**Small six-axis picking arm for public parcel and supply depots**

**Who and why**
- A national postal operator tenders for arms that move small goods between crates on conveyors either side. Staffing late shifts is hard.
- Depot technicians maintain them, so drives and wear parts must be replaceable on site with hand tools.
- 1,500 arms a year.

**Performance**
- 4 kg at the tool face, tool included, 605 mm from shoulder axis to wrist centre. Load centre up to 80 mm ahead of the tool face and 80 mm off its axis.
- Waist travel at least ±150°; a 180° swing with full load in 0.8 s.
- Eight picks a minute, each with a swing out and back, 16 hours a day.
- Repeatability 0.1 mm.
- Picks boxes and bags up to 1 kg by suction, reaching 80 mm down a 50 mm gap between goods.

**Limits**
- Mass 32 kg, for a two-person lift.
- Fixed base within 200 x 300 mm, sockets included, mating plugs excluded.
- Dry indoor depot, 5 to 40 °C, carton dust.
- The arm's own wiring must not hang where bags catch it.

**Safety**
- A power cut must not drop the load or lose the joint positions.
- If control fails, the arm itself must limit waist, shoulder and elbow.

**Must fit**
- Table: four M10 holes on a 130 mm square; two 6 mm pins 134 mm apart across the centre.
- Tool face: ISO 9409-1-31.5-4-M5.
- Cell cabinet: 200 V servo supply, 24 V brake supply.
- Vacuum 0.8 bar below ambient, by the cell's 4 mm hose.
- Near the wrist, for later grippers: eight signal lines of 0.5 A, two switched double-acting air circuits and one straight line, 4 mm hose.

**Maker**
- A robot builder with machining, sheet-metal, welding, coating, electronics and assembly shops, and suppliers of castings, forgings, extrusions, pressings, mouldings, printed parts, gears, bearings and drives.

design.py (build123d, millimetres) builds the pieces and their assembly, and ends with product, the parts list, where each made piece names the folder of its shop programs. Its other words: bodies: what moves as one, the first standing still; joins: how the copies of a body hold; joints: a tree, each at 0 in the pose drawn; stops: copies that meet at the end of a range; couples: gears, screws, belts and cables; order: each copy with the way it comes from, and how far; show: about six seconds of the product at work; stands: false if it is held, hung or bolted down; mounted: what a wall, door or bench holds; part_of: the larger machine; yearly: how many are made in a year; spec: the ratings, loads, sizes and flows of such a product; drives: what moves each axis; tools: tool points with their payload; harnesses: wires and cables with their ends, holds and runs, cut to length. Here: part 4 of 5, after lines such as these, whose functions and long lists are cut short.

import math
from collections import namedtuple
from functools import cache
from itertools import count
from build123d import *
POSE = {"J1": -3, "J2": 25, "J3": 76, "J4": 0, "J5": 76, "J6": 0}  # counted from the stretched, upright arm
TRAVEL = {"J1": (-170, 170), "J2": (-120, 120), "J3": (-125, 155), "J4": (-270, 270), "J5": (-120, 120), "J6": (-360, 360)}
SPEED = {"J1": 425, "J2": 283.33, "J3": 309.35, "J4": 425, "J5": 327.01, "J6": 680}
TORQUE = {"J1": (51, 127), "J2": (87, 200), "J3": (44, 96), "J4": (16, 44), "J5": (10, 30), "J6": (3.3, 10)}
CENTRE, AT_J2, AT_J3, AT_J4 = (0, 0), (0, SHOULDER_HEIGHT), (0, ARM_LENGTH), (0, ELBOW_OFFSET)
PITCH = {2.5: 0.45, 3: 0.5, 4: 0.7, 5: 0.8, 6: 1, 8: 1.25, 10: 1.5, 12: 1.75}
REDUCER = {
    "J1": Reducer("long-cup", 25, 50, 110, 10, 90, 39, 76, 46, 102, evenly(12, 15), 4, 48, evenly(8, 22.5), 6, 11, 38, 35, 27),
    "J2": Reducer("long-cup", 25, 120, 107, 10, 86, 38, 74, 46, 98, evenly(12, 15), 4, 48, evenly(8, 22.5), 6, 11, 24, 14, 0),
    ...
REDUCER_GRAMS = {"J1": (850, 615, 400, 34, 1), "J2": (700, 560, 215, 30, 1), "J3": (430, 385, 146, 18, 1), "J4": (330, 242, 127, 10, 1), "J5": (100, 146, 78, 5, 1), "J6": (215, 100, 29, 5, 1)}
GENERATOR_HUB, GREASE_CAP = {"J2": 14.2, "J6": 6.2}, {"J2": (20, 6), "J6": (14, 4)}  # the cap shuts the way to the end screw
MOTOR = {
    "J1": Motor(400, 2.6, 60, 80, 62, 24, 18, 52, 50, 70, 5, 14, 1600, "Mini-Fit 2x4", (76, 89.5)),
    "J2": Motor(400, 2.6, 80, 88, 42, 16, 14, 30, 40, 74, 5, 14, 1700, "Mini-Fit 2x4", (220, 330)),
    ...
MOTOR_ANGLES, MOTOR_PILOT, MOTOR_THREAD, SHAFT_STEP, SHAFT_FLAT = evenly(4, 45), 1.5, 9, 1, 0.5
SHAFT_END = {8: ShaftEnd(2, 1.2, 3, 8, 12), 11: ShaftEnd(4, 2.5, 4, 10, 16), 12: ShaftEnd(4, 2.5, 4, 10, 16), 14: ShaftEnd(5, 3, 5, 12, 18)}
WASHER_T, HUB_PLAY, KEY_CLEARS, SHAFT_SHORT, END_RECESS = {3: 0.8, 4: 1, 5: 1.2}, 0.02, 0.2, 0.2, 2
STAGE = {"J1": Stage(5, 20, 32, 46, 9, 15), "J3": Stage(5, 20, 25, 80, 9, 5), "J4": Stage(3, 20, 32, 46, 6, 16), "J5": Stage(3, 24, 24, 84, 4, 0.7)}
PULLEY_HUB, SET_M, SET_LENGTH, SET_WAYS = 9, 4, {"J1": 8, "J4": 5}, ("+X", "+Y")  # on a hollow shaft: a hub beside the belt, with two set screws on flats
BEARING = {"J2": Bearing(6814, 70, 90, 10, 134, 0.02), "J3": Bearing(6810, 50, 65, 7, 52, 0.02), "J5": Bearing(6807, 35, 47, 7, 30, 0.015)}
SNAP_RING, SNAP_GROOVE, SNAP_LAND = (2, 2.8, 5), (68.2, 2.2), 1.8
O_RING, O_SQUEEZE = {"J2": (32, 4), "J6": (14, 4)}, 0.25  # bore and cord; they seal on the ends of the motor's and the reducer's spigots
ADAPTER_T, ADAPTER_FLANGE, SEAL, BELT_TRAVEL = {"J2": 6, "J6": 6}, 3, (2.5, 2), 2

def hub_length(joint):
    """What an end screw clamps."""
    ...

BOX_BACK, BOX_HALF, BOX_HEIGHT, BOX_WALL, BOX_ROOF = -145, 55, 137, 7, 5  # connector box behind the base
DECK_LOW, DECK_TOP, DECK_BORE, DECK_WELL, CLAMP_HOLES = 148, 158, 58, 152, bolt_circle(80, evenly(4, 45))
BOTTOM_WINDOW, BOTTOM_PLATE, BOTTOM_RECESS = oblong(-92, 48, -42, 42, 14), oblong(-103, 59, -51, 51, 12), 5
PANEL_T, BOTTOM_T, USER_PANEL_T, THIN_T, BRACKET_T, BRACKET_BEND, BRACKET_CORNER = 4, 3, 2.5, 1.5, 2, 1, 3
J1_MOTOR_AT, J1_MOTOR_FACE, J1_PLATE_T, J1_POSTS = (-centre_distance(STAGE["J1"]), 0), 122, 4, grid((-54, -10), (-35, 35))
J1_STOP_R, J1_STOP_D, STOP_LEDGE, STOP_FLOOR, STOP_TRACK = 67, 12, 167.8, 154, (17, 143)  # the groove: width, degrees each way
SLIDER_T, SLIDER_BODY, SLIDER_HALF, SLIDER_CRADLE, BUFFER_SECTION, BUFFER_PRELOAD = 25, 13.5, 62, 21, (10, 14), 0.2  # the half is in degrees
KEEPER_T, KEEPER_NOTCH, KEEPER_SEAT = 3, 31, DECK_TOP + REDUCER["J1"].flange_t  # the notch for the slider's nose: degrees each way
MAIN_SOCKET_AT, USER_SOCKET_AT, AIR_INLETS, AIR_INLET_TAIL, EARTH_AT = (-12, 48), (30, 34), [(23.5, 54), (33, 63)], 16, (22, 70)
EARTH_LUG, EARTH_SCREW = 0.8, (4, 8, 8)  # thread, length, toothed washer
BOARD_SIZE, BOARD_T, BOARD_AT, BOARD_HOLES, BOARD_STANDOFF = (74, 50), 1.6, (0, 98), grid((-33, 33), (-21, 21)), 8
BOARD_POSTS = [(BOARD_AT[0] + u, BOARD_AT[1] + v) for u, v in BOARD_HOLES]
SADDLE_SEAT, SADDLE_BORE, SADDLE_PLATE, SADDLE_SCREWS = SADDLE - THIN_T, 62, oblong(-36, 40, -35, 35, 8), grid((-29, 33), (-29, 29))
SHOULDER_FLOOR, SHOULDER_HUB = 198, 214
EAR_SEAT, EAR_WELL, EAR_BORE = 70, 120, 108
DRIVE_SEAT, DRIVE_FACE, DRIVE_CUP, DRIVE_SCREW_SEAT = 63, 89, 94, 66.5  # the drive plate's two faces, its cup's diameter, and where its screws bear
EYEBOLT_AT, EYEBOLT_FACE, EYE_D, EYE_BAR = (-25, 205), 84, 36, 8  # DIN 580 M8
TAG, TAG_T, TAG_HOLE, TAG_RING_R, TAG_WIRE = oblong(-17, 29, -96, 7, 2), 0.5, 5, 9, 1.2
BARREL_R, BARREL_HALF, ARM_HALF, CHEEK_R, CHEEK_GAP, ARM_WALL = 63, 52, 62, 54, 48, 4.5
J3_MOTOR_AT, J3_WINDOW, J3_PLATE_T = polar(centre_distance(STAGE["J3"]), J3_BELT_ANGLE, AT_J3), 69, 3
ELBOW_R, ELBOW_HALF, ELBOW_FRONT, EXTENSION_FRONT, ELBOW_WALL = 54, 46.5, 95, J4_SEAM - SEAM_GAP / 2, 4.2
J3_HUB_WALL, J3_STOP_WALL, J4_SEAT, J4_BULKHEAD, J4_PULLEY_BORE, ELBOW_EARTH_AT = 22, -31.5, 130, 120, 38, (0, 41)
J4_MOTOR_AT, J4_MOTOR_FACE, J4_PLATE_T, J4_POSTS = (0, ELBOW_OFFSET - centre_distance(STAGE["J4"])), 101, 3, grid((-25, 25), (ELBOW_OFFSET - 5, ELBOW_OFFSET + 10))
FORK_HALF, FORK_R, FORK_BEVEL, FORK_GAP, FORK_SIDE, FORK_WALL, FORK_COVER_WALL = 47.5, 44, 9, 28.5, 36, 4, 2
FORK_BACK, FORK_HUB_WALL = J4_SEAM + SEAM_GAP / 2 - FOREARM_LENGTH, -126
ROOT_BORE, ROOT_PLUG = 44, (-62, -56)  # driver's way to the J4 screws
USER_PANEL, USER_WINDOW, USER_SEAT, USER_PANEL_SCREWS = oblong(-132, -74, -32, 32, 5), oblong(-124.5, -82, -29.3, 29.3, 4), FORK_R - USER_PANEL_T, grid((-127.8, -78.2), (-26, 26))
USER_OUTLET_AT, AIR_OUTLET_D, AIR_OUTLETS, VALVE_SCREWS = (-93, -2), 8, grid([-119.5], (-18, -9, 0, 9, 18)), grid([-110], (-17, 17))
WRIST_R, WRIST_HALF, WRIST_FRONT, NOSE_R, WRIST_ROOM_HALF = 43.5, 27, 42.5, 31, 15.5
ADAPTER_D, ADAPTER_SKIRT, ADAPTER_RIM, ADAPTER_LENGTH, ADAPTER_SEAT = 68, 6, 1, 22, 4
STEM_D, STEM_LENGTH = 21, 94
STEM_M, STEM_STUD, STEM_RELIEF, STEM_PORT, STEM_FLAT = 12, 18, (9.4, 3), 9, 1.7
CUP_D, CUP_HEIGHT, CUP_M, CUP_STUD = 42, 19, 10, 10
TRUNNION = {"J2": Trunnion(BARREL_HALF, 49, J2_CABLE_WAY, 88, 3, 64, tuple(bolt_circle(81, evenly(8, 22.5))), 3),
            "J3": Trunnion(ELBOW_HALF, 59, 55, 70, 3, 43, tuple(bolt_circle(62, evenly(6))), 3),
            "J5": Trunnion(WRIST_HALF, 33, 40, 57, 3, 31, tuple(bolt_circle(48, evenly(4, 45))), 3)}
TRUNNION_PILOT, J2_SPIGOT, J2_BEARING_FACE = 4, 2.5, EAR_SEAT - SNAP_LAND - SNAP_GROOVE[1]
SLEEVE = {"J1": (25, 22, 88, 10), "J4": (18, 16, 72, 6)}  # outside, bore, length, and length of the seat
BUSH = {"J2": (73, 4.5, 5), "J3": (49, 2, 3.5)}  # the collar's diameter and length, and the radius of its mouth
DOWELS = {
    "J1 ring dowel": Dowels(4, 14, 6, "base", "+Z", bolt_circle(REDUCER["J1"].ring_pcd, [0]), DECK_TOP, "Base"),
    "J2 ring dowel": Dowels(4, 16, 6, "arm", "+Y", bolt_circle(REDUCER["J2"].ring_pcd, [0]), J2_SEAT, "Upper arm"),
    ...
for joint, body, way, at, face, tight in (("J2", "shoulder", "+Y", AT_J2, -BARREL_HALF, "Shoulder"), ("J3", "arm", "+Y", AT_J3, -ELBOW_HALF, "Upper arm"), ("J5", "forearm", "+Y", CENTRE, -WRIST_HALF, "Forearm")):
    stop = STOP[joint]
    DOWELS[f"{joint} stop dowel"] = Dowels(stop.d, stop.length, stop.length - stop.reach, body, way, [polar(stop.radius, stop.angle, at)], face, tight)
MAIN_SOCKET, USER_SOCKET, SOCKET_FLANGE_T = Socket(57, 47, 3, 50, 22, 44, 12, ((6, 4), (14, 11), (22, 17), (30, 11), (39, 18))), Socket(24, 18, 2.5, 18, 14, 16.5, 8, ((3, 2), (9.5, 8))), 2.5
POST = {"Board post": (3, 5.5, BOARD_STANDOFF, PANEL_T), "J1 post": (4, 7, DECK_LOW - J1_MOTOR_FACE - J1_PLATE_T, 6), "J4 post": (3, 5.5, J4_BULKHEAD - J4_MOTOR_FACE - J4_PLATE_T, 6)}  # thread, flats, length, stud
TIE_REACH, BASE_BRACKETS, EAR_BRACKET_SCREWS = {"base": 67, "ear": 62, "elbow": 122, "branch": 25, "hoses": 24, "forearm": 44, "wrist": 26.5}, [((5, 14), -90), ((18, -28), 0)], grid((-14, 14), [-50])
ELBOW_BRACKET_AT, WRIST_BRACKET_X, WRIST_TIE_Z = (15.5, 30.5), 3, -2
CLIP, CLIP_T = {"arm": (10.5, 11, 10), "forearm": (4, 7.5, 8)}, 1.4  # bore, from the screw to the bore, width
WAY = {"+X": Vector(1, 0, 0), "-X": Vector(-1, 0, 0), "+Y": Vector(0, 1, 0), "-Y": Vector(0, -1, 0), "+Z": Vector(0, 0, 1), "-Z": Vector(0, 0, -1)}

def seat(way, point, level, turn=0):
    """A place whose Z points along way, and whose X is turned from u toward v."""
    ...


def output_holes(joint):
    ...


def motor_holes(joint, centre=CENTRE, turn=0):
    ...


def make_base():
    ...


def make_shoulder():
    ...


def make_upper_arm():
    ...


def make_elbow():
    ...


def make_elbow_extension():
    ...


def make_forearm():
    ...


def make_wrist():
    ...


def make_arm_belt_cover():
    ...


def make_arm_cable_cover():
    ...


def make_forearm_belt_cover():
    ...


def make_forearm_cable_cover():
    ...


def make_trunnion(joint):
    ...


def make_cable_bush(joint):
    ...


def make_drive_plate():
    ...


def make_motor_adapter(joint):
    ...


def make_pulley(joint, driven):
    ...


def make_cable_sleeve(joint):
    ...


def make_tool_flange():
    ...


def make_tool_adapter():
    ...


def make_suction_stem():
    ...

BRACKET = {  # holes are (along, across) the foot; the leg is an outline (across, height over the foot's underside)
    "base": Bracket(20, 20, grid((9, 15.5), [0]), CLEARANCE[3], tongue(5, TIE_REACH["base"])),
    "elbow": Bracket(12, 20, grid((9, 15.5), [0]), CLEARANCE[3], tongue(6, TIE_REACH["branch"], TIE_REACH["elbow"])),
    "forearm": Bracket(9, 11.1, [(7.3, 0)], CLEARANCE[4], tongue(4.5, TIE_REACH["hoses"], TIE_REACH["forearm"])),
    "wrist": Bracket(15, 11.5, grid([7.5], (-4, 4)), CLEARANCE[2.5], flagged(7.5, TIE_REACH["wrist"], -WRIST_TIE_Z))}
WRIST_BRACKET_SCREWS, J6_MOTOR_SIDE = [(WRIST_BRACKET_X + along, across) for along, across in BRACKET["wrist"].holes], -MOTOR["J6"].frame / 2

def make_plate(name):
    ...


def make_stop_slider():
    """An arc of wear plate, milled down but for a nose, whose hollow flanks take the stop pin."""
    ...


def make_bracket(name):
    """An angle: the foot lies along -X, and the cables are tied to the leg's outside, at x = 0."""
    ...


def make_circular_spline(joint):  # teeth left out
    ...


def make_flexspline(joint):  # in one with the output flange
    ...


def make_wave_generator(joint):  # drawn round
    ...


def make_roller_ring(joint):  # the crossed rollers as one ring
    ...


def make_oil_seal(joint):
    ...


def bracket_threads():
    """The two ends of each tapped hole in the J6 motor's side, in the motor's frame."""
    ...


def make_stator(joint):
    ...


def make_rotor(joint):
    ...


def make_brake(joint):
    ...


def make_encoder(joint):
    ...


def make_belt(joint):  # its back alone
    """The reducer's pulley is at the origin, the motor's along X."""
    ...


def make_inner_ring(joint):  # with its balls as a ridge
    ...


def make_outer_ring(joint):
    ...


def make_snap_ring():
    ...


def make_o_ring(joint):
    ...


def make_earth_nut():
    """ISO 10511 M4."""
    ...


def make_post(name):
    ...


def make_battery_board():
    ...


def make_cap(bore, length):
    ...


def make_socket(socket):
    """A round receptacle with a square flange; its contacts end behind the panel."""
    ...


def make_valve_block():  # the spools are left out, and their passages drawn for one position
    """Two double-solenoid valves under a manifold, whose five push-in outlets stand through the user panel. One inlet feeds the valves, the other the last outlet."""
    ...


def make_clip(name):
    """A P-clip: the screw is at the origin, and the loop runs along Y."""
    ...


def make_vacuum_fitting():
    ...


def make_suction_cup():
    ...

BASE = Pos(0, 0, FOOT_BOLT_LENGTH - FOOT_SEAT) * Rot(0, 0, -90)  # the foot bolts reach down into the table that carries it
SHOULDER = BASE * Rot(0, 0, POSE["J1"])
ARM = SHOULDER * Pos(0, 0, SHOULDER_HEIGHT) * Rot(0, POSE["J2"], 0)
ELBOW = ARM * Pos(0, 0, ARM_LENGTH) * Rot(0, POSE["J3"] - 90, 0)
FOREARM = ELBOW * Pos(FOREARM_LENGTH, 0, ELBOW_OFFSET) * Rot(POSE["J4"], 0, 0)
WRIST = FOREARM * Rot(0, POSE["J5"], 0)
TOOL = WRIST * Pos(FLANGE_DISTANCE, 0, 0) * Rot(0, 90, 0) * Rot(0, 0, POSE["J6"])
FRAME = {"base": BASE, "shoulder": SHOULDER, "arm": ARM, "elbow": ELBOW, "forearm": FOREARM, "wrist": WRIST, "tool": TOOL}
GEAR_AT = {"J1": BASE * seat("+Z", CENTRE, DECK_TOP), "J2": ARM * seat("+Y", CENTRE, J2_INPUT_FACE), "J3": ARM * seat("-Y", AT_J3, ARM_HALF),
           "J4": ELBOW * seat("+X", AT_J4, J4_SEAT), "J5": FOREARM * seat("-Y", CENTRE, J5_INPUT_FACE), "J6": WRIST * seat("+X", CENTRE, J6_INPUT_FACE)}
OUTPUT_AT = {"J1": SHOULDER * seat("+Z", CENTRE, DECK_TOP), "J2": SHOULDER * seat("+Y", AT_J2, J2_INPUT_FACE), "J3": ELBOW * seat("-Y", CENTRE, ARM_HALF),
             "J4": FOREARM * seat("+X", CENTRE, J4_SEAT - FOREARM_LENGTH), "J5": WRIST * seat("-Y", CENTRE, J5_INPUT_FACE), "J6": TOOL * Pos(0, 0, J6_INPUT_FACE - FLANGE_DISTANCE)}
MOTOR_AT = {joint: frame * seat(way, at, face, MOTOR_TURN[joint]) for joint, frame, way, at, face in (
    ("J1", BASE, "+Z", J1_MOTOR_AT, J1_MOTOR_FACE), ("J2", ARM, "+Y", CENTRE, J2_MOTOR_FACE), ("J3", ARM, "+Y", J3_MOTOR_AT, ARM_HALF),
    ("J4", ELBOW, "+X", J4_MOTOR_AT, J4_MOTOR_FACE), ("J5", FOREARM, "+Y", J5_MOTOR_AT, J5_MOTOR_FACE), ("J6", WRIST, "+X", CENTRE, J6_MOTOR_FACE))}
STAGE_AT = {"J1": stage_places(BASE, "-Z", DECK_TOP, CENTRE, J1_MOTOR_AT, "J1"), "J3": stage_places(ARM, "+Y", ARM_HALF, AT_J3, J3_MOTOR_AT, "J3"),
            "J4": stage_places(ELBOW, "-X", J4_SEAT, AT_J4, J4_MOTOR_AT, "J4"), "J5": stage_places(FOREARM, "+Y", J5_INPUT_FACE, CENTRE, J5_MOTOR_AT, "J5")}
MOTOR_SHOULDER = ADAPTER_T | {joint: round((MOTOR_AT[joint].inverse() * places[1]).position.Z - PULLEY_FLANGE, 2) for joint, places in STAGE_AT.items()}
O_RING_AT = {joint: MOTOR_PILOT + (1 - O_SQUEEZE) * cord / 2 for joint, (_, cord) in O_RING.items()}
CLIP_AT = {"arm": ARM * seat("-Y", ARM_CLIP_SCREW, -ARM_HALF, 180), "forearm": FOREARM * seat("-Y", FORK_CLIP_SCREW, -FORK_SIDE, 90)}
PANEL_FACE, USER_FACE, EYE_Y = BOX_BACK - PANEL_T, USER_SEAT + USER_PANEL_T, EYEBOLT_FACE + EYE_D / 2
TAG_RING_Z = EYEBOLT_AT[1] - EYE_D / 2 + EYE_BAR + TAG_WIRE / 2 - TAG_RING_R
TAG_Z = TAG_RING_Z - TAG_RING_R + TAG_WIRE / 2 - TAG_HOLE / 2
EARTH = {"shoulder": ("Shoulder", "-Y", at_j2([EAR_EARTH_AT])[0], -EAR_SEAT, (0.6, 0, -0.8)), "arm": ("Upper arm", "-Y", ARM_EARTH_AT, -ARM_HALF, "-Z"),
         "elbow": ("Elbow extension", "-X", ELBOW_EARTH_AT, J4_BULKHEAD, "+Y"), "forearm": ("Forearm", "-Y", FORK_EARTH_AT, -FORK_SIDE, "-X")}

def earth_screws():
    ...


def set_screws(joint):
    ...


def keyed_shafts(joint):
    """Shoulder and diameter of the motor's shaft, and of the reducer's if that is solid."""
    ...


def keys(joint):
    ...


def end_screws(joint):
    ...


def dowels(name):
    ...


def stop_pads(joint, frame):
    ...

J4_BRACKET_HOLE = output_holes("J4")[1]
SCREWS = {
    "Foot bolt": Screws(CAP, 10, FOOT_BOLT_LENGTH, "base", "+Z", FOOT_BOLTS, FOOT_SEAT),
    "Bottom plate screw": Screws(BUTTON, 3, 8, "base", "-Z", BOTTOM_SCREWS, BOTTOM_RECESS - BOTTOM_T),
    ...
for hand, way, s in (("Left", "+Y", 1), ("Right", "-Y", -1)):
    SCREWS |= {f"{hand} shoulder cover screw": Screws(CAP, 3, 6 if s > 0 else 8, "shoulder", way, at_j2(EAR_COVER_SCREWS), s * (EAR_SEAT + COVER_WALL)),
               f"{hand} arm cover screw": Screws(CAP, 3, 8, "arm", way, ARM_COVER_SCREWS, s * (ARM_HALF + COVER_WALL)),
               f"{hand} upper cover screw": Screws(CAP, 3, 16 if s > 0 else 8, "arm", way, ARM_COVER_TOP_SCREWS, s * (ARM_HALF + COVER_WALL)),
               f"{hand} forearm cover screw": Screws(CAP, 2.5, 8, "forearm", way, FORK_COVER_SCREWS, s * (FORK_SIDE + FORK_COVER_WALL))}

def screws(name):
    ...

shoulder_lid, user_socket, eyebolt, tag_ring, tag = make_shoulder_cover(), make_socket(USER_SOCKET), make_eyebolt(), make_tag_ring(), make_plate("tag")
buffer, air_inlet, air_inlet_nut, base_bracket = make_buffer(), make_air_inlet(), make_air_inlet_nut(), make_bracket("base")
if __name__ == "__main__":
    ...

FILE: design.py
    assembly = Compound(children=[
        BASE * make_base(),  # Base-1
        SHOULDER * make_shoulder(),  # Shoulder-1
        ARM * make_upper_arm(),  # Upper arm-1
        ELBOW * make_elbow(),  # Elbow-1
        ELBOW * make_elbow_extension(),  # Elbow extension-1
        FOREARM * make_forearm(),  # Forearm-1
        WRIST * make_wrist(),  # Wrist-1
        *[SHOULDER * Rot(0, 0, turn) * shoulder_lid for turn in (0, 180)],  # Shoulder cover
        ARM * make_arm_belt_cover(),  # Arm belt cover-1
        ARM * make_arm_cable_cover(),  # Arm cable cover-1
        FOREARM * make_forearm_belt_cover(),  # Forearm belt cover-1
        FOREARM * make_forearm_cable_cover(),  # Forearm cable cover-1
        BASE * Pos(0, 0, BOTTOM_RECESS - BOTTOM_T) * make_plate("bottom plate"),  # Bottom plate-1
        BASE * seat("+X", CENTRE, PANEL_FACE) * make_plate("connector panel"),  # Connector panel-1
        BASE * seat("-X", MAIN_SOCKET_AT, PANEL_FACE) * make_socket(MAIN_SOCKET),  # Main socket-1
        BASE * seat("-X", USER_SOCKET_AT, PANEL_FACE) * user_socket,  # User socket-1
        *[BASE * seat("-X", p, PANEL_FACE) * air_inlet for p in AIR_INLETS],  # Air inlet
        *[BASE * seat("+X", p, BOX_BACK) * air_inlet_nut for p in AIR_INLETS],  # Air inlet nut
        *[BASE * seat("+X", p, BOX_BACK) * make_post("Board post") for p in BOARD_POSTS],  # Board post
        BASE * seat("+X", EARTH_AT, BOX_BACK + EARTH_LUG) * make_earth_nut(),  # Earth nut-1
        BASE * seat("+X", BOARD_AT, BOX_BACK + BOARD_STANDOFF) * make_battery_board(),  # Battery board-1
        BASE * Pos(0, 0, STOP_FLOOR) * make_stop_slider(),  # Stop slider-1
        *[BASE * Pos(0, 0, STOP_FLOOR + BUFFER_SECTION[1] / 2) * Rot(turn, 0, 0) * buffer for turn in (0, 180)],  # J1 buffer
        BASE * Pos(0, 0, KEEPER_SEAT) * make_plate("stop keeper"),  # Stop keeper-1
        SHOULDER * Pos(0, 0, SADDLE_SEAT) * make_plate("saddle plate"),  # Saddle plate-1
        *[SHOULDER * seat(way, EYEBOLT_AT, s * EYEBOLT_FACE) * eyebolt for way, s in (("+Y", 1), ("-Y", -1))],  # Eyebolt
        *[SHOULDER * seat("+Y", (EYEBOLT_AT[0], TAG_RING_Z), s * EYE_Y) * tag_ring for s in (1, -1)],  # Tag ring
        *[SHOULDER * seat(way, (s * EYE_Y, TAG_Z), EYEBOLT_AT[0] - s * TAG_T / 2, 90 - 90 * s) * tag for way, s in (("+X", 1), ("-X", -1))],  # Tag
        FOREARM * Pos(0, 0, USER_SEAT) * make_plate("user panel"),  # User panel-1
        FOREARM * Pos(0, 0, USER_SEAT) * make_valve_block(),  # Valve block-1
        FOREARM * seat("+Z", USER_OUTLET_AT, USER_FACE) * user_socket,  # User socket-2
        GEAR_AT["J1"] * make_circular_spline("J1"),  # J1 circular spline-1
        GEAR_AT["J1"] * make_roller_ring("J1"),  # J1 roller ring-1
        GEAR_AT["J1"] * make_oil_seal("J1"),  # J1 oil seal-1
        OUTPUT_AT["J1"] * make_flexspline("J1"),  # J1 flexspline-1
        GEAR_AT["J1"] * make_wave_generator("J1"),  # J1 wave generator-1
        MOTOR_AT["J1"] * make_stator("J1"),  # J1 stator-1
        MOTOR_AT["J1"] * make_rotor("J1"),  # J1 rotor-1
        MOTOR_AT["J1"] * make_brake("J1"),  # J1 brake-1
        MOTOR_AT["J1"] * make_encoder("J1"),  # J1 encoder-1
        STAGE_AT["J1"][0] * make_pulley("J1", True),  # J1 reducer pulley-1

        STAGE_AT["J1"][1] * make_pulley("J1", False),  # J1 motor pulley-1
        STAGE_AT["J1"][2] * make_belt("J1"),  # J1 belt-1
        *keys("J1"),  # J1 key
        *end_screws("J1"),  # J1 end screw
        *set_screws("J1"),  # J1 set screw
        GEAR_AT["J2"] * make_circular_spline("J2"),  # J2 circular spline-1
        GEAR_AT["J2"] * make_roller_ring("J2"),  # J2 roller ring-1
        GEAR_AT["J2"] * make_oil_seal("J2"),  # J2 oil seal-1
        OUTPUT_AT["J2"] * make_flexspline("J2"),  # J2 flexspline-1
        MOTOR_AT["J2"] * Pos(0, 0, ADAPTER_T["J2"]) * make_wave_generator("J2"),  # J2 wave generator-1
        MOTOR_AT["J2"] * make_stator("J2"),  # J2 stator-1
        MOTOR_AT["J2"] * make_rotor("J2"),  # J2 rotor-1
        MOTOR_AT["J2"] * make_brake("J2"),  # J2 brake-1
        MOTOR_AT["J2"] * make_encoder("J2"),  # J2 encoder-1
        GEAR_AT["J2"] * Pos(0, 0, -ADAPTER_T["J2"]) * make_motor_adapter("J2"),  # J2 motor adapter-1
        *keys("J2"),  # J2 key
        *end_screws("J2"),  # J2 end screw
        OUTPUT_AT["J2"] * Pos(0, 0, REDUCER["J2"].length - GREASE_CAP["J2"][1]) * make_cap(*GREASE_CAP["J2"]),  # J2 grease cap-1
        MOTOR_AT["J2"] * Pos(0, 0, O_RING_AT["J2"]) * make_o_ring("J2"),  # J2 O-ring-1
        GEAR_AT["J3"] * make_circular_spline("J3"),  # J3 circular spline-1
        GEAR_AT["J3"] * make_roller_ring("J3"),  # J3 roller ring-1
        GEAR_AT["J3"] * make_oil_seal("J3"),  # J3 oil seal-1
        OUTPUT_AT["J3"] * make_flexspline("J3"),  # J3 flexspline-1
        GEAR_AT["J3"] * make_wave_generator("J3"),  # J3 wave generator-1
        MOTOR_AT["J3"] * make_stator("J3"),  # J3 stator-1
        MOTOR_AT["J3"] * make_rotor("J3"),  # J3 rotor-1
        MOTOR_AT["J3"] * make_brake("J3"),  # J3 brake-1
        MOTOR_AT["J3"] * make_encoder("J3"),  # J3 encoder-1
        STAGE_AT["J3"][0] * make_pulley("J3", True),  # J3 reducer pulley-1
        STAGE_AT["J3"][1] * make_pulley("J3", False),  # J3 motor pulley-1
        STAGE_AT["J3"][2] * make_belt("J3"),  # J3 belt-1
        *keys("J3"),  # J3 key
        *end_screws("J3"),  # J3 end screw
        GEAR_AT["J4"] * make_circular_spline("J4"),  # J4 circular spline-1
        GEAR_AT["J4"] * make_roller_ring("J4"),  # J4 roller ring-1
        GEAR_AT["J4"] * make_oil_seal("J4"),  # J4 oil seal-1
        OUTPUT_AT["J4"] * make_flexspline("J4"),  # J4 flexspline-1
        GEAR_AT["J4"] * make_wave_generator("J4"),  # J4 wave generator-1
        MOTOR_AT["J4"] * make_stator("J4"),  # J4 stator-1
        MOTOR_AT["J4"] * make_rotor("J4"),  # J4 rotor-1
        MOTOR_AT["J4"] * make_brake("J4"),  # J4 brake-1
        MOTOR_AT["J4"] * make_encoder("J4"),  # J4 encoder-1
        STAGE_AT["J4"][0] * make_pulley("J4", True),  # J4 reducer pulley-1
        STAGE_AT["J4"][1] * make_pulley("J4", False),  # J4 motor pulley-1
        STAGE_AT["J4"][2] * make_belt("J4"),  # J4 belt-1
        *keys("J4"),  # J4 key
        *end_screws("J4"),  # J4 end screw
        *set_screws("J4"),  # J4 set screw
        GEAR_AT["J5"] * make_circular_spline("J5"),  # J5 circular spline-1
        GEAR_AT["J5"] * make_roller_ring("J5"),  # J5 roller ring-1
        GEAR_AT["J5"] * make_oil_seal("J5"),  # J5 oil seal-1
        OUTPUT_AT["J5"] * make_flexspline("J5"),  # J5 flexspline-1
        GEAR_AT["J5"] * make_wave_generator("J5"),  # J5 wave generator-1
        MOTOR_AT["J5"] * make_stator("J5"),  # J5 stator-1
        MOTOR_AT["J5"] * make_rotor("J5"),  # J5 rotor-1
        MOTOR_AT["J5"] * make_brake("J5"),  # J5 brake-1
        MOTOR_AT["J5"] * make_encoder("J5"),  # J5 encoder-1
        STAGE_AT["J5"][0] * make_pulley("J5", True),  # J5 reducer pulley-1
        STAGE_AT["J5"][1] * make_pulley("J5", False),  # J5 motor pulley-1
        STAGE_AT["J5"][2] * make_belt("J5"),  # J5 belt-1
        *keys("J5"),  # J5 key
        *end_screws("J5"),  # J5 end screw
        GEAR_AT["J6"] * make_circular_spline("J6"),  # J6 circular spline-1
        GEAR_AT["J6"] * make_roller_ring("J6"),  # J6 roller ring-1
        GEAR_AT["J6"] * make_oil_seal("J6"),  # J6 oil seal-1
        OUTPUT_AT["J6"] * make_flexspline("J6"),  # J6 flexspline-1
        MOTOR_AT["J6"] * Pos(0, 0, ADAPTER_T["J6"]) * make_wave_generator("J6"),  # J6 wave generator-1
        MOTOR_AT["J6"] * make_stator("J6"),  # J6 stator-1
        MOTOR_AT["J6"] * make_rotor("J6"),  # J6 rotor-1
        MOTOR_AT["J6"] * make_brake("J6"),  # J6 brake-1
        MOTOR_AT["J6"] * make_encoder("J6"),  # J6 encoder-1
        GEAR_AT["J6"] * Pos(0, 0, -ADAPTER_T["J6"]) * make_motor_adapter("J6"),  # J6 motor adapter-1
        *keys("J6"),  # J6 key
        *end_screws("J6"),  # J6 end screw
        OUTPUT_AT["J6"] * Pos(0, 0, REDUCER["J6"].length - GREASE_CAP["J6"][1]) * make_cap(*GREASE_CAP["J6"]),  # J6 grease cap-1
        MOTOR_AT["J6"] * Pos(0, 0, O_RING_AT["J6"]) * make_o_ring("J6"),  # J6 O-ring-1
        BASE * Pos(0, 0, J1_MOTOR_FACE) * make_plate("J1 motor plate"),  # J1 motor plate-1
        ARM * seat("-Y", CENTRE, ARM_HALF + J3_PLATE_T) * make_plate("J3 motor plate"),  # J3 motor plate-1
        ELBOW * seat("+X", CENTRE, J4_MOTOR_FACE) * make_plate("J4 motor plate"),  # J4 motor plate-1
        FOREARM * seat("-Y", CENTRE, FORK_SIDE) * make_plate("J5 motor plate"),  # J5 motor plate-1
        *[BASE * seat("-Z", p, DECK_LOW) * make_post("J1 post") for p in J1_POSTS],  # J1 post
        *[ELBOW * seat("-X", p, J4_BULKHEAD) * make_post("J4 post") for p in J4_POSTS],  # J4 post
        SHOULDER * seat("+Y", AT_J2, DRIVE_SEAT, 180) * make_drive_plate(),  # Drive plate-1
        ARM * seat("-Y", CENTRE, -TRUNNION["J2"].seat) * make_trunnion("J2"),  # J2 trunnion-1
        ARM * seat("-Y", AT_J3, -TRUNNION["J3"].seat) * make_trunnion("J3"),  # J3 trunnion-1
        FOREARM * seat("-Y", CENTRE, -TRUNNION["J5"].seat) * make_trunnion("J5"),  # J5 trunnion-1
        ARM * seat("+Y", CENTRE, -J2_BEARING_FACE) * make_inner_ring("J2"),  # J2 bearing inner ring-1
        ARM * seat("+Y", CENTRE, -J2_BEARING_FACE) * make_outer_ring("J2"),  # J2 bearing outer ring-1
        ARM * seat("-Y", CENTRE, -J2_BEARING_FACE) * make_snap_ring(),  # J2 snap ring-1
        ELBOW * seat("+Y", CENTRE, -ELBOW_HALF) * make_inner_ring("J3"),  # J3 bearing inner ring-1
        ELBOW * seat("+Y", CENTRE, -ELBOW_HALF) * make_outer_ring("J3"),  # J3 bearing outer ring-1
        WRIST * seat("+Y", CENTRE, -WRIST_HALF) * make_inner_ring("J5"),  # J5 bearing inner ring-1
        WRIST * seat("+Y", CENTRE, -WRIST_HALF) * make_outer_ring("J5"),  # J5 bearing outer ring-1
        *dowels("J1 ring dowel"),  # J1 ring dowel
        *dowels("J2 ring dowel"),  # J2 ring dowel
        *dowels("J3 ring dowel"),  # J3 ring dowel
        *dowels("J4 ring dowel"),  # J4 ring dowel
        *dowels("J5 ring dowel"),  # J5 ring dowel
        *dowels("J6 ring dowel"),  # J6 ring dowel
        *dowels("J1 output dowel"),  # J1 output dowel
        *dowels("J2 output dowel"),  # J2 output dowel
        *dowels("J3 output dowel"),  # J3 output dowel
        *dowels("J4 output dowel"),  # J4 output dowel
        *dowels("J5 output dowel"),  # J5 output dowel
        *dowels("J6 output dowel"),  # J6 output dowel
        *dowels("Drive plate dowel"),  # Drive plate dowel
        *dowels("Extension dowel"),  # Extension dowel
        *dowels("J1 stop dowel"),  # J1 stop dowel
        *dowels("J2 stop dowel"),  # J2 stop dowel
        *dowels("J3 stop dowel"),  # J3 stop dowel
        *dowels("J5 stop dowel"),  # J5 stop dowel
        *stop_pads("J2", ARM),  # J2 stop pad
        *stop_pads("J3", ELBOW),  # J3 stop pad
        SHOULDER * Pos(0, 0, SHOULDER_HUB) * make_cable_sleeve("J1"),  # J1 cable sleeve-1
        FOREARM * seat("+X", CENTRE, FORK_HUB_WALL) * make_cable_sleeve("J4"),  # J4 cable sleeve-1
        ARM * seat("+Y", CENTRE, J2_SPIGOT - TRUNNION["J2"].seat) * make_cable_bush("J2"),  # J2 cable bush-1
        ARM * seat("-Y", AT_J3, -ARM_HALF) * make_cable_bush("J3"),  # J3 cable bush-1
        FOREARM * seat("-Y", CENTRE, -FORK_SIDE) * make_plate("glide sheet"),  # Glide sheet-1
        FOREARM * seat("+X", CENTRE, ROOT_PLUG[0]) * make_cap(ROOT_BORE, ROOT_PLUG[1] - ROOT_PLUG[0]),  # Root plug-1
        *[BASE * seat("-Z", at, J1_MOTOR_FACE, turn) * base_bracket for at, turn in BASE_BRACKETS],  # Base bracket
        ELBOW * seat("-X", ELBOW_BRACKET_AT, J4_MOTOR_FACE, 180) * make_bracket("elbow"),  # Elbow bracket-1
        SHOULDER * seat("-Y", AT_J2, -EAR_SEAT) * make_plate("ear bracket"),  # Ear bracket-1
        FOREARM * seat("+X", J4_BRACKET_HOLE, FORK_HUB_WALL, -90) * Pos(*BRACKET["forearm"].holes[0]) * make_bracket("forearm"),  # Forearm bracket-1
        WRIST * seat("-Y", (WRIST_BRACKET_X, 0), J6_MOTOR_SIDE, 180) * make_bracket("wrist"),  # Wrist bracket-1
        CLIP_AT["arm"] * make_clip("arm"),  # Arm clip-1
        CLIP_AT["forearm"] * make_clip("forearm"),  # Forearm clip-1
        TOOL * make_tool_flange(),  # Tool flange-1
        *dowels("Tool dowel"),  # Tool dowel
        TOOL * make_tool_adapter(),  # Tool adapter-1
        TOOL * Pos(0, 0, ADAPTER_LENGTH) * make_suction_stem(),  # Suction stem-1
        TOOL * seat("+X", (0, ADAPTER_LENGTH + STEM_PORT), STEM_D / 2 - STEM_FLAT) * make_vacuum_fitting(),  # Vacuum fitting-1
        TOOL * Pos(0, 0, ADAPTER_LENGTH + STEM_LENGTH) * make_suction_cup(),  # Suction cup-1
        *screws("Foot bolt"),  # Foot bolt
        *screws("Bottom plate screw"),  # Bottom plate screw
        *screws("Base bracket screw"),  # Base bracket screw
        *screws("Panel screw"),  # Panel screw
        *screws("Main socket screw"),  # Main socket screw
        *screws("User inlet screw"),  # User inlet screw
        *screws("Earth screw"),  # Earth screw
        *screws("Board screw"),  # Board screw
        *screws("J1 ring screw"),  # J1 ring screw
        *screws("J1 motor screw"),  # J1 motor screw
        *screws("J1 plate screw"),  # J1 plate screw
        *screws("J1 output screw"),  # J1 output screw
        *screws("Saddle screw"),  # Saddle screw
        *screws("Drive plate screw"),  # Drive plate screw
        *screws("J2 trunnion screw"),  # J2 trunnion screw
        *screws("J2 output screw"),  # J2 output screw
        *screws("Ear bracket screw"),  # Ear bracket screw
        *earth_screws(),  # Link earth screw
        *screws("J2 ring screw"),  # J2 ring screw
        *screws("J2 motor screw"),  # J2 motor screw
        *screws("J3 ring screw"),  # J3 ring screw
        *screws("J3 motor screw"),  # J3 motor screw
        *screws("J3 plate screw"),  # J3 plate screw
        *screws("J3 trunnion screw"),  # J3 trunnion screw
        *screws("Arm clip screw"),  # Arm clip screw
        *screws("J3 output screw"),  # J3 output screw
        *screws("Extension screw"),  # Extension screw
        *screws("J4 ring screw"),  # J4 ring screw
        *screws("J4 motor screw"),  # J4 motor screw
        *screws("J4 plate screw"),  # J4 plate screw
        *screws("Elbow bracket screw"),  # Elbow bracket screw
        *screws("J4 output screw"),  # J4 output screw
        *screws("Forearm bracket screw"),  # Forearm bracket screw
        *screws("J5 ring screw"),  # J5 ring screw
        *screws("J5 motor screw"),  # J5 motor screw
        *screws("J5 plate screw"),  # J5 plate screw
        *screws("J5 trunnion screw"),  # J5 trunnion screw
        *screws("Forearm clip screw"),  # Forearm clip screw
        *screws("User panel screw"),  # User panel screw
        *screws("Valve screw"),  # Valve screw
        *screws("User outlet screw"),  # User outlet screw
        *screws("J5 output screw"),  # J5 output screw
        *screws("Wrist bracket screw"),  # Wrist bracket screw
        *screws("J6 ring screw"),  # J6 ring screw
        *screws("J6 motor screw"),  # J6 motor screw
        *screws("J6 output screw"),  # J6 output screw
        *screws("Tool screw"),  # Tool screw
        *screws("Left shoulder cover screw"),  # Left shoulder cover screw
        *screws("Left arm cover screw"),  # Left arm cover screw
        *screws("Left upper cover screw"),  # Left upper cover screw
        *screws("Left forearm cover screw"),  # Left forearm cover screw
        *screws("Right shoulder cover screw"),  # Right shoulder cover screw
        *screws("Right arm cover screw"),  # Right arm cover screw
        *screws("Right upper cover screw"),  # Right upper cover screw
        *screws("Right forearm cover screw"),  # Right forearm cover screw
    ])


# ---------------------------------------------------------------- product
def point(frame, *xyz):
    return [round(c, 3) for c in (frame * Pos(*xyz)).position]


def heading(frame, way):
    return [round(c, 6) for c in (frame * Pos(WAY.get(way, way))).position - frame.position]


def copies(name, count=None):
    return [f"{name}-{k + 1}" for k in range(count or len((SCREWS | DOWELS)[name].points))]


def made(name, material, finish):
    return {name: {"folder": name.lower().replace(" ", "_"), "material": material, "finish": finish}}


def threads(points, m, start, end, male=False, pitch=None):
    return [{"male": male, "d": m, "pitch": pitch or PITCH[m], "from": [*p, start], "to": [*p, end]} for p in points]


def washer_screw(kind, m, length, washer):
    return {"bought": f"button head screw M{m}x{length} with captive {kind} washer {washer} mm", "finish": "zinc steel", "grams": round(m * washer / 22, 1), "threads": threads([CENTRE], m, 0, WASHER_T[m] - length, True)}


GEAR_PARTS = {"circular spline": "steel", "flexspline": "steel", "wave generator": "steel", "roller ring": "chrome", "oil seal": "black rubber"}
MOTOR_PARTS = {"stator": "black paint", "rotor": "steel", "brake": "aluminium", "encoder": "black plastic"}
MOTOR_SHARES = dict.fromkeys(MOTOR, (0.52, 0.2, 0.23, 0.05)) | {"J2": (0.55, 0.2, 0.23, 0.02)}  # of the mass
WHITE, BLACK = "#eef0f1", "#131315"
CARRIER = {"J1": "base", "J2": "arm", "J3": "arm", "J4": "elbow", "J5": "forearm", "J6": "wrist"}  # the link that holds motor and circular spline
DRIVEN = {"J1": "shoulder", "J2": "shoulder", "J3": "elbow", "J4": "forearm", "J5": "wrist", "J6": "tool"}  # the link that is bolted to the flexspline
AXIS = {"J1": "+Z", "J2": "+Y", "J3": "+Y", "J4": "+X", "J5": "+Y", "J6": "+Z"}

pieces = {name: {"bought": f"{row.standard} M{row.m}x{row.length}"} for name, row in SCREWS.items()}
pieces["Foot bolt"]["hosted"] = True
for name in SCREWS:
    if name.startswith(("Foot", "Earth", "Left", "Right", "Panel", "Saddle", "User panel", "Valve")):
        pieces[name]["finish"] = "zinc steel"
for names, material, finish in [
        (["Base", "Shoulder", "Upper arm", "Elbow", "Elbow extension", "Forearm"], "aluminium A356", f"{WHITE} paint"), (["Wrist"], "aluminium A356", f"{BLACK} paint"),  # heat treated to T6 before milling
        (["Shoulder cover", "Arm belt cover", "Arm cable cover", "Forearm belt cover", "Forearm cable cover"], "ABS V0", f"{WHITE} plastic"),
        (["Saddle plate", "User panel"], "steel DC01", f"{WHITE} paint"),
        (["Bottom plate", "Connector panel", "Base bracket", "Elbow bracket", "Forearm bracket", "Wrist bracket", "Ear bracket", *(f"{j} motor plate" for j in STAGE)], "steel DC01", "zinc steel"),
        (["Drive plate", "Tool flange", *(f"{j} trunnion" for j in TRUNNION)], "steel C45", "blackened steel"),
        (["Stop slider", "Stop keeper"], "wear steel 450 HB", "blackened steel"), (["J2 stop pad", "J3 stop pad"], "TPU", "black plastic"),
        (["J2 motor adapter", *(f"{j} {which} pulley" for j in STAGE for which in ("motor", "reducer"))], "aluminium 6061-T6", "aluminium"),
        (["J6 motor adapter", "Tool adapter", "Suction stem"], "aluminium 6061-T6", f"{BLACK} paint"),
        ([*(f"{j} cable sleeve" for j in SLEEVE), *(f"{j} cable bush" for j in BUSH)], "acetal (POM)", "white plastic"), (["Glide sheet"], "PET", "white plastic"),
        (["Tag"], "PP", "#d9d28a plastic"), (["Battery board"], "FR4", "green plastic")]:
    for name in names:
        pieces |= made(name, material, finish)
pieces["Tag"]["flexible"] = True
pieces["Tool adapter"]["threads"] = threads([CENTRE], STEM_M, ADAPTER_LENGTH, ADAPTER_LENGTH - STEM_STUD - 2)
pieces["Suction stem"]["threads"] = threads([CENTRE], STEM_M, -STEM_RELIEF[1], -STEM_STUD, True)
for name, row in DOWELS.items():
    hardened = {"bought": f"hardened dowel pin with pulling thread, ISO 8735 {row.d} m6 x {row.length}", "finish": "steel", "grams": round(row.d ** 2 * row.length / 162, 1)}
    pieces[name] = hardened if "stop" in name else {"bought": f"ISO2338 {row.d}x{row.length}"}
for name, (m, flats, length, stud) in POST.items():
    pieces[name] = {"bought": f"steel hexagon spacer M{m}x{length}, male and female", "finish": "zinc steel", "grams": round(flats ** 2 * length / 150),
                    "threads": threads([CENTRE], m, 0, -stud, True) + threads([CENTRE], m, length, length - 2 * m)}
pieces |= {
    "Main socket": {"bought": "round hybrid flange receptacle, 29 power and earth contacts 400 V 13 A, 32 signal contacts 60 V 3 A", "finish": "zinc steel", "grams": 150},
    "User socket": {"bought": "round flange receptacle, 10 contacts, 30 V 1 A, with a DF11 header behind, whose last two pins earth the screens at the flange", "finish": "black plastic", "grams": 12},
    "Air inlet": {"bought": "bulkhead push-in union for 4 mm hose", "finish": "nickel", "grams": 7, "threads": threads([CENTRE], 8, 0, -AIR_INLET_TAIL, True, 0.75)},
    "Air inlet nut": {"bought": "panel nut M8x0.75", "finish": "nickel", "grams": 1, "threads": threads([CENTRE], 8, 3, 0, False, 0.75)},
    "Earth nut": {"bought": "ISO10511 M4"},
    "Link earth screw": washer_screw("toothed", *EARTH_SCREW),
    "J1 buffer": {"bought": "cast urethane bar {} x {}, 75 Shore D, cut to 108 with one round end".format(*BUFFER_SECTION), "finish": "#c8781e plastic", "material": "TPU", "grams": 18},
    "J2 snap ring": {"bought": "spring steel snap ring for shafts, WR {}, {} x {}".format(BEARING["J2"].bore, *SNAP_RING[:2]), "finish": "blackened steel", "grams": 9.5},
    "Eyebolt": {"bought": "eyebolt DIN 580 M8", "finish": "zinc steel", "grams": 55, "threads": threads([CENTRE], 8, 0, -13, True)},
    "Root plug": {"bought": f"rubber sealing cap {ROOT_BORE} mm", "finish": f"{WHITE} plastic", "material": "rubber NBR", "grams": 4},
    "Tag ring": {"bought": "split ring 18 mm", "finish": "steel", "grams": 0.5},
    "Valve block": {"bought": "manifold with two 7 mm double-solenoid 5/2 valves, 24 V 0.5 W, silenced exhausts and a through port", "finish": "dark grey plastic", "grams": 85, "threads": threads(VALVE_SCREWS, 3, 0, -6)},
    **{f"{name.capitalize()} clip": {"bought": f"nylon P-clip {d} mm", "finish": "black plastic", "grams": 1} for name, (d, _, _) in CLIP.items()},
    "Vacuum fitting": {"bought": "push-in fitting M5 for 4 mm hose", "finish": "black plastic", "grams": 3, "threads": threads([CENTRE], 5, 0, -4, True)},
    "Suction cup": {"bought": f"polyurethane bellows suction cup {CUP_D} mm with M10 stud", "finish": "#a3b822 plastic", "grams": 14, "threads": threads([CENTRE], CUP_M, 0, -CUP_STUD, True)}}

bodies = {
    "base": ["Base-1", "Bottom plate-1", "Connector panel-1", "Main socket-1", "User socket-1", "Battery board-1", "Stop slider-1", "Stop keeper-1", "Earth nut-1",
             *copies("Base bracket", 2), *copies("J1 buffer", 2), *copies("Air inlet", 2), *copies("Air inlet nut", 2), *copies("Board post", 4), *copies("J1 post", 4)],
    "shoulder": ["Shoulder-1", "Saddle plate-1", "Drive plate-1", "J1 cable sleeve-1", "Ear bracket-1", *(copy for name in ("Shoulder cover", "Eyebolt") for copy in copies(name, 2))],
    "arm": ["Upper arm-1", "Arm belt cover-1", "Arm cable cover-1", "Arm clip-1", "J2 snap ring-1", "J2 cable bush-1", "J3 cable bush-1", *copies("J2 stop pad", 2)],
    "elbow": ["Elbow-1", "Elbow extension-1", "Elbow bracket-1", *copies("J3 stop pad", 2), *copies("J4 post", 4)],
    "forearm": ["Forearm-1", "Forearm belt cover-1", "Forearm cable cover-1", "User panel-1", "Valve block-1", "User socket-2", "J4 cable sleeve-1", "Forearm bracket-1", "Forearm clip-1", "Root plug-1", "Glide sheet-1"],
    "wrist": ["Wrist-1", "Wrist bracket-1"],
    "tool": ["Tool flange-1", "Tool adapter-1", "Suction stem-1", "Vacuum fitting-1", "Suction cup-1"]}
for name, row in (SCREWS | DOWELS).items():
    bodies[row.body] += copies(name)
for link, copy in zip(EARTH, copies("Link earth screw", len(EARTH))):
    bodies[link].append(copy)
joins = [*([f"{j} cable sleeve-1", link, how] for j, link in (("J1", "Shoulder-1"), ("J4", "Forearm-1")) for how in ("press", "snap")),
         *([f"{j} cable bush-1", f"{j} trunnion-1", how] for j in BUSH for how in ("press", "snap")), ["J2 snap ring-1", "J2 trunnion-1", "snap"], ["Glide sheet-1", "Forearm-1", "glue"],
         *([pad, link, "press"] for j, link in (("J2", "Upper arm-1"), ("J3", "Elbow-1")) for pad in copies(f"{j} stop pad", 2)),
         ["Root plug-1", "Forearm-1", "press"], *([dowel, f"{row.tight}-1", "press"] for name, row in DOWELS.items() for dowel in copies(name))]
LINKS, CASTINGS = list(FRAME), ["Base-1", "Shoulder-1", "Upper arm-1", "Elbow-1", "Forearm-1", "Wrist-1"]
joints = [{"name": j, "type": "hinge", "on": LINKS[k], "moves": LINKS[k + 1], "at": point(FRAME[LINKS[k + 1]], 0, 0, DECK_TOP * (j == "J1")), "axis": heading(FRAME[LINKS[k + 1]], AXIS[j]),
           "range": [end - POSE[j] for end in TRAVEL[j]]} for k, j in enumerate(POSE)]
STOP_FACES = {"J1": ["Stop slider-1"] * 2, "J2": copies("J2 stop pad", 2), "J3": copies("J3 stop pad", 2), "J5": ["Wrist-1"] * 2}
stops = [{"joint": j, "at": end - POSE[j], "between": [f"{j} stop dowel-1", face]} for j, faces in STOP_FACES.items() for end, face in zip(TRAVEL[j], faces)]
couples, drives = [], []
for k, j in enumerate(POSE):
    gear, motor, carrier = REDUCER[j], MOTOR[j], CARRIER[j]
    gear_name = f"{j} {gear.series} strain wave reducer, size {gear.size}, {gear.ratio}:1, {'hollow shaft, ' * bool(gear.bore)}with crossed-roller bearing"
    motor_name = f"{j} AC servo motor 200 V {motor.watts} W, {motor.frame} mm frame, with 24 V brake and 17-bit absolute encoder"
    pieces |= {f"{j} {part}": {"bought": gear_name, "finish": finish, "grams": grams} for (part, finish), grams in zip(GEAR_PARTS.items(), REDUCER_GRAMS[j])}
    pieces |= {f"{j} {part}": {"bought": motor_name, "finish": finish, "grams": round(share * motor.grams)} for (part, finish), share in zip(MOTOR_PARTS.items(), MOTOR_SHARES[j])}
    if j == "J6":
        pieces["J6 circular spline"]["finish"] = pieces["J6 flexspline"]["finish"] = "blackened steel"
    pieces[f"{j} flexspline"]["threads"] = threads(output_holes(j), gear.out_m, gear.length, gear.length - gear.out_depth)
    pieces[f"{j} stator"]["threads"] = threads(motor_holes(j), motor.m, 0, -MOTOR_THREAD)
    shaft, key_length = SHAFT_END[motor.shaft_d], round(hub_length(j) - SHAFT_SHORT)
    pieces[f"{j} key"] = {"bought": f"parallel key DIN 6885 B {shaft.key}x{shaft.key}x{key_length}", "finish": "steel", "grams": round(shaft.key ** 2 * key_length / 127, 1)}
    pieces[f"{j} end screw"] = washer_screw("shaft-end", *shaft[2:])
    pieces[f"{j} rotor"]["threads"] = threads([CENTRE], shaft.m, MOTOR_SHOULDER[j] + key_length, MOTOR_SHOULDER[j] + key_length - shaft.length)
    bodies[carrier] += [f"{j} {part}-1" for part in ("circular spline", "roller ring", "oil seal", "stator", "brake", "encoder")]
    bodies[DRIVEN[j]].append(f"{j} flexspline-1")
    bodies[f"{j} rotor"] = [f"{j} rotor-1", f"{j} key-1", f"{j} end screw-1"]
    spinning = {f"{j} rotor": MOTOR_AT[j]}
    if stage := STAGE.get(j):
        pieces[f"{j} belt"] = {"bought": f"timing belt HTD {stage.belt * stage.pitch}-{stage.pitch}M-{stage.width}", "finish": "black rubber", "material": "rubber CR", "grams": round(stage.belt * stage.pitch * stage.width / 350)}
        if gear.bore:
            pieces[f"{j} set screw"] = {"bought": f"ISO4026 M{SET_M}x{SET_LENGTH[j]}"}
        else:
            pieces[f"{j} wave generator"]["threads"] = threads([CENTRE], shaft.m, -stage.gap - key_length, shaft.length - stage.gap - key_length)
        bodies[carrier] += [f"{j} belt-1", f"{j} motor plate-1"]
        bodies[f"{j} rotor"] += [f"{j} motor pulley-1"]
        bodies[f"{j} input"] = [f"{j} wave generator-1", f"{j} reducer pulley-1", *(copies(f"{j} set screw", 2) if gear.bore else [f"{j} key-2", f"{j} end screw-2"])]
        spinning[f"{j} input"] = GEAR_AT[j]
    else:
        pieces[f"{j} O-ring"] = {"bought": "ORING {}x{}".format(*O_RING[j])}
        bodies[carrier] += [f"{j} motor adapter-1", f"{j} O-ring-1"]
        bodies[f"{j} rotor"].append(f"{j} wave generator-1")
        pieces[f"{j} grease cap"] = {"bought": f"rubber sealing cap {GREASE_CAP[j][0]} mm", "finish": "black rubber", "material": "rubber NBR", "grams": 1}
        bodies[DRIVEN[j]].append(f"{j} grease cap-1")
        joins.append([f"{j} grease cap-1", f"{j} flexspline-1", "press"])
    joints += [{"name": name, "type": "hinge", "on": carrier, "moves": name, "at": point(place, 0, 0, 0), "axis": joints[k]["axis"]} for name, place in spinning.items()]
    couples.append({"follows": f"{j} input" if stage else f"{j} rotor", "drive": j, "ratio": gear.ratio if j == "J2" else -gear.ratio, "between": [f"{j} wave generator-1", f"{j} flexspline-1"], "unit": True})
    if stage:
        couples.append({"follows": f"{j} rotor", "drive": f"{j} input", "between": [f"{j} motor pulley-1", f"{j} reducer pulley-1"], "belt": f"{j} belt-1"})
    drives.append({"joint": j, "by": [f"{j} stator-1", f"{j} rotor-1"], "rated": TORQUE[j][0], "peak": TORQUE[j][1], "speed": SPEED[j], "brake": True})
    if bearing := BEARING.get(j):
        pieces |= {f"{j} bearing {ring} ring": {"bought": f"ball bearing {bearing.number}-2RS {bearing.bore}x{bearing.d}x{bearing.width}", "finish": "steel", "grams": bearing.grams / 2} for ring in ("inner", "outer")}
        bodies[carrier] += [f"{j} trunnion-1", f"{j} bearing inner ring-1"]
        bodies[DRIVEN[j]].append(f"{j} bearing outer ring-1")
        joins.append(["J2 bearing inner ring-1", "J2 trunnion-1", "press"] if j == "J2" else [f"{j} bearing outer ring-1", CASTINGS[k + 1], "press"])
pieces["J6 stator"]["threads"] += [{"male": False, "d": 2.5, "pitch": PITCH[2.5], "from": top, "to": floor} for top, floor in bracket_threads()]
for k, hand, s in ((1, "left", 1), (2, "right", -1)):
    bodies[f"{hand} tag"] = [f"Tag ring-{k}", f"Tag-{k}"]
    joints.append({"name": f"{hand} tag", "type": "hinge", "on": "shoulder", "moves": f"{hand} tag", "at": point(SHOULDER, EYEBOLT_AT[0], s * EYE_Y, TAG_RING_Z), "axis": heading(SHOULDER, "-Y"),
                   "range": [0, 75], "slack": True})


def put(names, frame=None, way=None, travel=30):
    return {"put": [names] if isinstance(names, str) else names, **({"from": heading(frame, way), "travel": travel} if way else {})}


def fasten(name, travel=0):
    row = SCREWS[name]
    return put(copies(name), FRAME[row.body], row.way, travel or row.length + 25)


def group(name, steps, frame, way, travel):
    return [{"group": name, "steps": steps}, put(f"@{name}", frame, way, travel)]


def unit(j, parts):
    return [f"{j} {part}-1" for part in parts]


def press_in(name, way=None, travel=30):
    row = DOWELS[name]
    return put(copies(name), FRAME[row.body], way or row.way, travel)


def keyed_on(j, hub, k=1):
    """Key, hub and end screw go on the motor's shaft (1) or the reducer's (2)."""
    place = keyed_shafts(j)[k - 1][0]
    return [put(f"{j} key-{k}", place, "+Z"), put(hub, place, "+Z"), put(f"{j} end screw-{k}", place, "+Z", 50)]


def reducer_with_pulley(j):
    """A hollow reducer goes in with its pulley."""
    place = STAGE_AT[j][0]
    return [put(unit(j, GEAR_PARTS)), put(f"{j} reducer pulley-1", place, "+Z"), *[put(copy, place, way) for copy, way in zip(copies(f"{j} set screw", 2), SET_WAYS)]]


def motor_with_pulley(j):
    return [put(unit(j, MOTOR_PARTS)), put(f"{j} motor plate-1", MOTOR_AT[j], "+Z"), fasten(f"{j} motor screw"), *keyed_on(j, f"{j} motor pulley-1")]


def motor_with_reducer(j):
    return [put(unit(j, MOTOR_PARTS)), put(f"{j} O-ring-1", MOTOR_AT[j], "+Z"), put(f"{j} motor adapter-1", MOTOR_AT[j], "+Z"), fasten(f"{j} motor screw"),
            *keyed_on(j, unit(j, GEAR_PARTS)), put(f"{j} grease cap-1", MOTOR_AT[j], "+Z")]


def support_bearing(j, frame):
    return put(unit(j, ("bearing inner ring", "bearing outer ring")), frame, "-Y")


# Each belt is laid over the open side of one pulley, the other pulley enters it, and the motor is drawn tight with a spring gauge while its plate is screwed down.
# For service, the J3 and J5 belts and motors lie under their covers, and cell and board on the connector panel. The J2 drive is unplugged under the right
# shoulder cover and comes out under the left one. The J1 belt lies over the bottom plate, and passes over the arm harness's lower plugs.
# The J4 drive comes off with the forearm, whose underside is turned toward each extension screw to let a long key by; the forearm harness is unplugged
# under the arm's cable cover and comes with it, and the J4 belt passes over its plugs.
# J1, J4 and J6 are zeroed by a gauge in their notches, J2 and J3 by a gauge pin under the right covers, and J5 against its stop, which is metal on metal.
order = [
    put("Base-1"), press_in("J1 ring dowel"), put(copies("J1 post", 4), BASE, "-Z", 170),
    put("Stop slider-1", BASE, "+Z"), put(copies("J1 buffer", 2), BASE, "+Z"),
    *group("J1 reducer", reducer_with_pulley("J1"), BASE, "+Z", 70), put("Stop keeper-1", BASE, "+Z", 60), fasten("J1 ring screw"),
    put("J1 belt-1", BASE, "-Z", 170),
    *group("J1 motor", [*motor_with_pulley("J1"), put(copies("Base bracket", 2), BASE, "-Z", 110), fasten("Base bracket screw", 110)], BASE, "-Z", 170), fasten("J1 plate screw", 170),

    *group("shoulder", [put("Shoulder-1"), press_in("J1 stop dowel", travel=40), press_in("J1 output dowel", travel=40), press_in("Drive plate dowel")], SHOULDER, "+Z", 50),
    fasten("J1 output screw", 120), put("J1 cable sleeve-1", SHOULDER, "+Z", 160), put("Saddle plate-1", SHOULDER, "+Z"), fasten("Saddle screw"),
    *group("upper arm", [put("Upper arm-1"), put(copies("J2 stop pad", 2), ARM, "-Y"), press_in("J2 ring dowel"), press_in("J3 ring dowel")], ARM, "+Z", 150), press_in("J2 stop dowel", "-Y", 70),
    *group("J2 drive", motor_with_reducer("J2"), ARM, "+Y", 140), fasten("J2 ring screw", 75),
    *group("drive plate", [put("Drive plate-1"), press_in("J2 output dowel", travel=40)], SHOULDER, "+Y", 40), fasten("Drive plate screw"), fasten("J2 output screw"),
    {"put": ["Ear bracket-1"], "path": [heading(SHOULDER, move) for move in ((0, -2, 0), (0, 0, 16), (0, -30, 0))]}, fasten("Ear bracket screw"),
    *group("J2 pivot", [put("J2 trunnion-1"), put("J2 cable bush-1", ARM, "+Y")], ARM, "-Y", 60), fasten("J2 trunnion screw", 60), support_bearing("J2", ARM), put("J2 snap ring-1", ARM, "-Y"),
    *group("elbow", [put("Elbow-1"), press_in("J3 output dowel"), support_bearing("J3", ELBOW), put(copies("J3 stop pad", 2), ELBOW, "-Y"), press_in("Extension dowel")], ARM, "+Z", 130), press_in("J3 stop dowel", "-Y"),
    put(unit("J3", GEAR_PARTS), ARM, "+Y", 50), fasten("J3 ring screw"), fasten("J3 output screw", 120),
    put("J3 trunnion-1", ARM, "-Y"), fasten("J3 trunnion screw"), put("J3 cable bush-1", ARM, "-Y"),
    *group("J3 motor", motor_with_pulley("J3"), ARM, "+Y", 110), put("J3 belt-1", ARM, "+Y"), *keyed_on("J3", "J3 reducer pulley-1", 2), fasten("J3 plate screw"),
    put("Link earth screw-1", SHOULDER, "-Y"), put("Link earth screw-2", ARM, "-Y"), put("Arm clip-1", ARM, "-Y"), fasten("Arm clip screw"),
    *group("J4 drive", [
        put("Elbow extension-1"), press_in("J4 ring dowel", travel=50), put(copies("J4 post", 4), ELBOW, "-X", 40),
        *group("J4 reducer", reducer_with_pulley("J4"), ELBOW, "+X", 70), fasten("J4 ring screw", 55), put("J4 belt-1", ELBOW, "-X"),
        *group("J4 motor", [*motor_with_pulley("J4"), put("Elbow bracket-1", ELBOW, "-X", 100), fasten("Elbow bracket screw", 100)], ELBOW, "-X", 40),
        fasten("J4 plate screw", 120), put("Link earth screw-3", ELBOW, "-X", 130)], ELBOW, "+X", 100), fasten("Extension screw", 90),
    *group("forearm", [put("Forearm-1"), press_in("J4 output dowel"), press_in("J5 ring dowel")], FOREARM, "+X", 30),
    put("J4 cable sleeve-1", FOREARM, "+X", 250), fasten("J4 output screw", 190), put("Forearm bracket-1", FOREARM, "+X", 180), fasten("Forearm bracket screw", 190),
    put("Root plug-1", FOREARM, "+X", 120),
    *group("wrist", [put("Wrist-1"), press_in("J5 output dowel"), support_bearing("J5", WRIST), press_in("J6 ring dowel")], FOREARM, "+X", 100), press_in("J5 stop dowel", "-Y"),
    put(unit("J5", GEAR_PARTS), FOREARM, "+Y", 30), fasten("J5 ring screw"), fasten("J5 output screw", 75),
    *group("J5 motor", motor_with_pulley("J5"), FOREARM, "+Y", 80), put("J5 belt-1", FOREARM, "+Y"), *keyed_on("J5", "J5 reducer pulley-1", 2), fasten("J5 plate screw"),
    *group("J6 drive", motor_with_reducer("J6"), WRIST, "+X", 90), fasten("J6 ring screw"),
    put("Wrist bracket-1", WRIST, "-Y"), fasten("Wrist bracket screw"), put("J5 trunnion-1", FOREARM, "-Y"), fasten("J5 trunnion screw"), put("Glide sheet-1", FOREARM, "-Y"),
    *group("flange", [put("Tool flange-1"), press_in("J6 output dowel")], TOOL, "+Z", 30), fasten("J6 output screw"),
    put("Link earth screw-4", FOREARM, "-Y"), put("Forearm clip-1", FOREARM, "-Y"), fasten("Forearm clip screw"),
    *group("user panel", [put("User panel-1"), put("Valve block-1", FOREARM, "-Z"), fasten("Valve screw"), put("User socket-2", FOREARM, "+Z"), fasten("User outlet screw")], FOREARM, "+Z", 40),
    fasten("User panel screw"),
    *group("connector panel", [
        put("Connector panel-1"), put(["Main socket-1", "User socket-1", *copies("Air inlet", 2)], BASE, "-X"), fasten("Main socket screw"), fasten("User inlet screw"),
        put([*copies("Air inlet nut", 2), *copies("Board post", 4)], BASE, "+X"), fasten("Earth screw"), put("Earth nut-1", BASE, "+X"),
        put("Battery board-1", BASE, "+X"), fasten("Board screw")], BASE, "-X", 50),
    fasten("Panel screw"),
    put("Bottom plate-1", BASE, "-Z"), fasten("Bottom plate screw"),
    *[step for hand, way, k, side in (("Left", "+Y", 1, "belt"), ("Right", "-Y", 2, "cable")) for step in (
        put(f"Shoulder cover-{k}", SHOULDER, way), fasten(f"{hand} shoulder cover screw"), put(f"Arm {side} cover-1", ARM, way), fasten(f"{hand} arm cover screw"), fasten(f"{hand} upper cover screw"),
        put(f"Forearm {side} cover-1", FOREARM, way), fasten(f"{hand} forearm cover screw"),
        put(f"Eyebolt-{k}", SHOULDER, way), put(f"Tag-{k}", SHOULDER, way), {"put": [f"Tag ring-{k}"], "in_place": "opened"})],
    *[{"put": copies("Foot bolt")[k::2], "path": [heading(BASE, move) for move in ((0, 0, 35), (0, 90 * s, 0))]} for k, s in enumerate((-1, 1))],
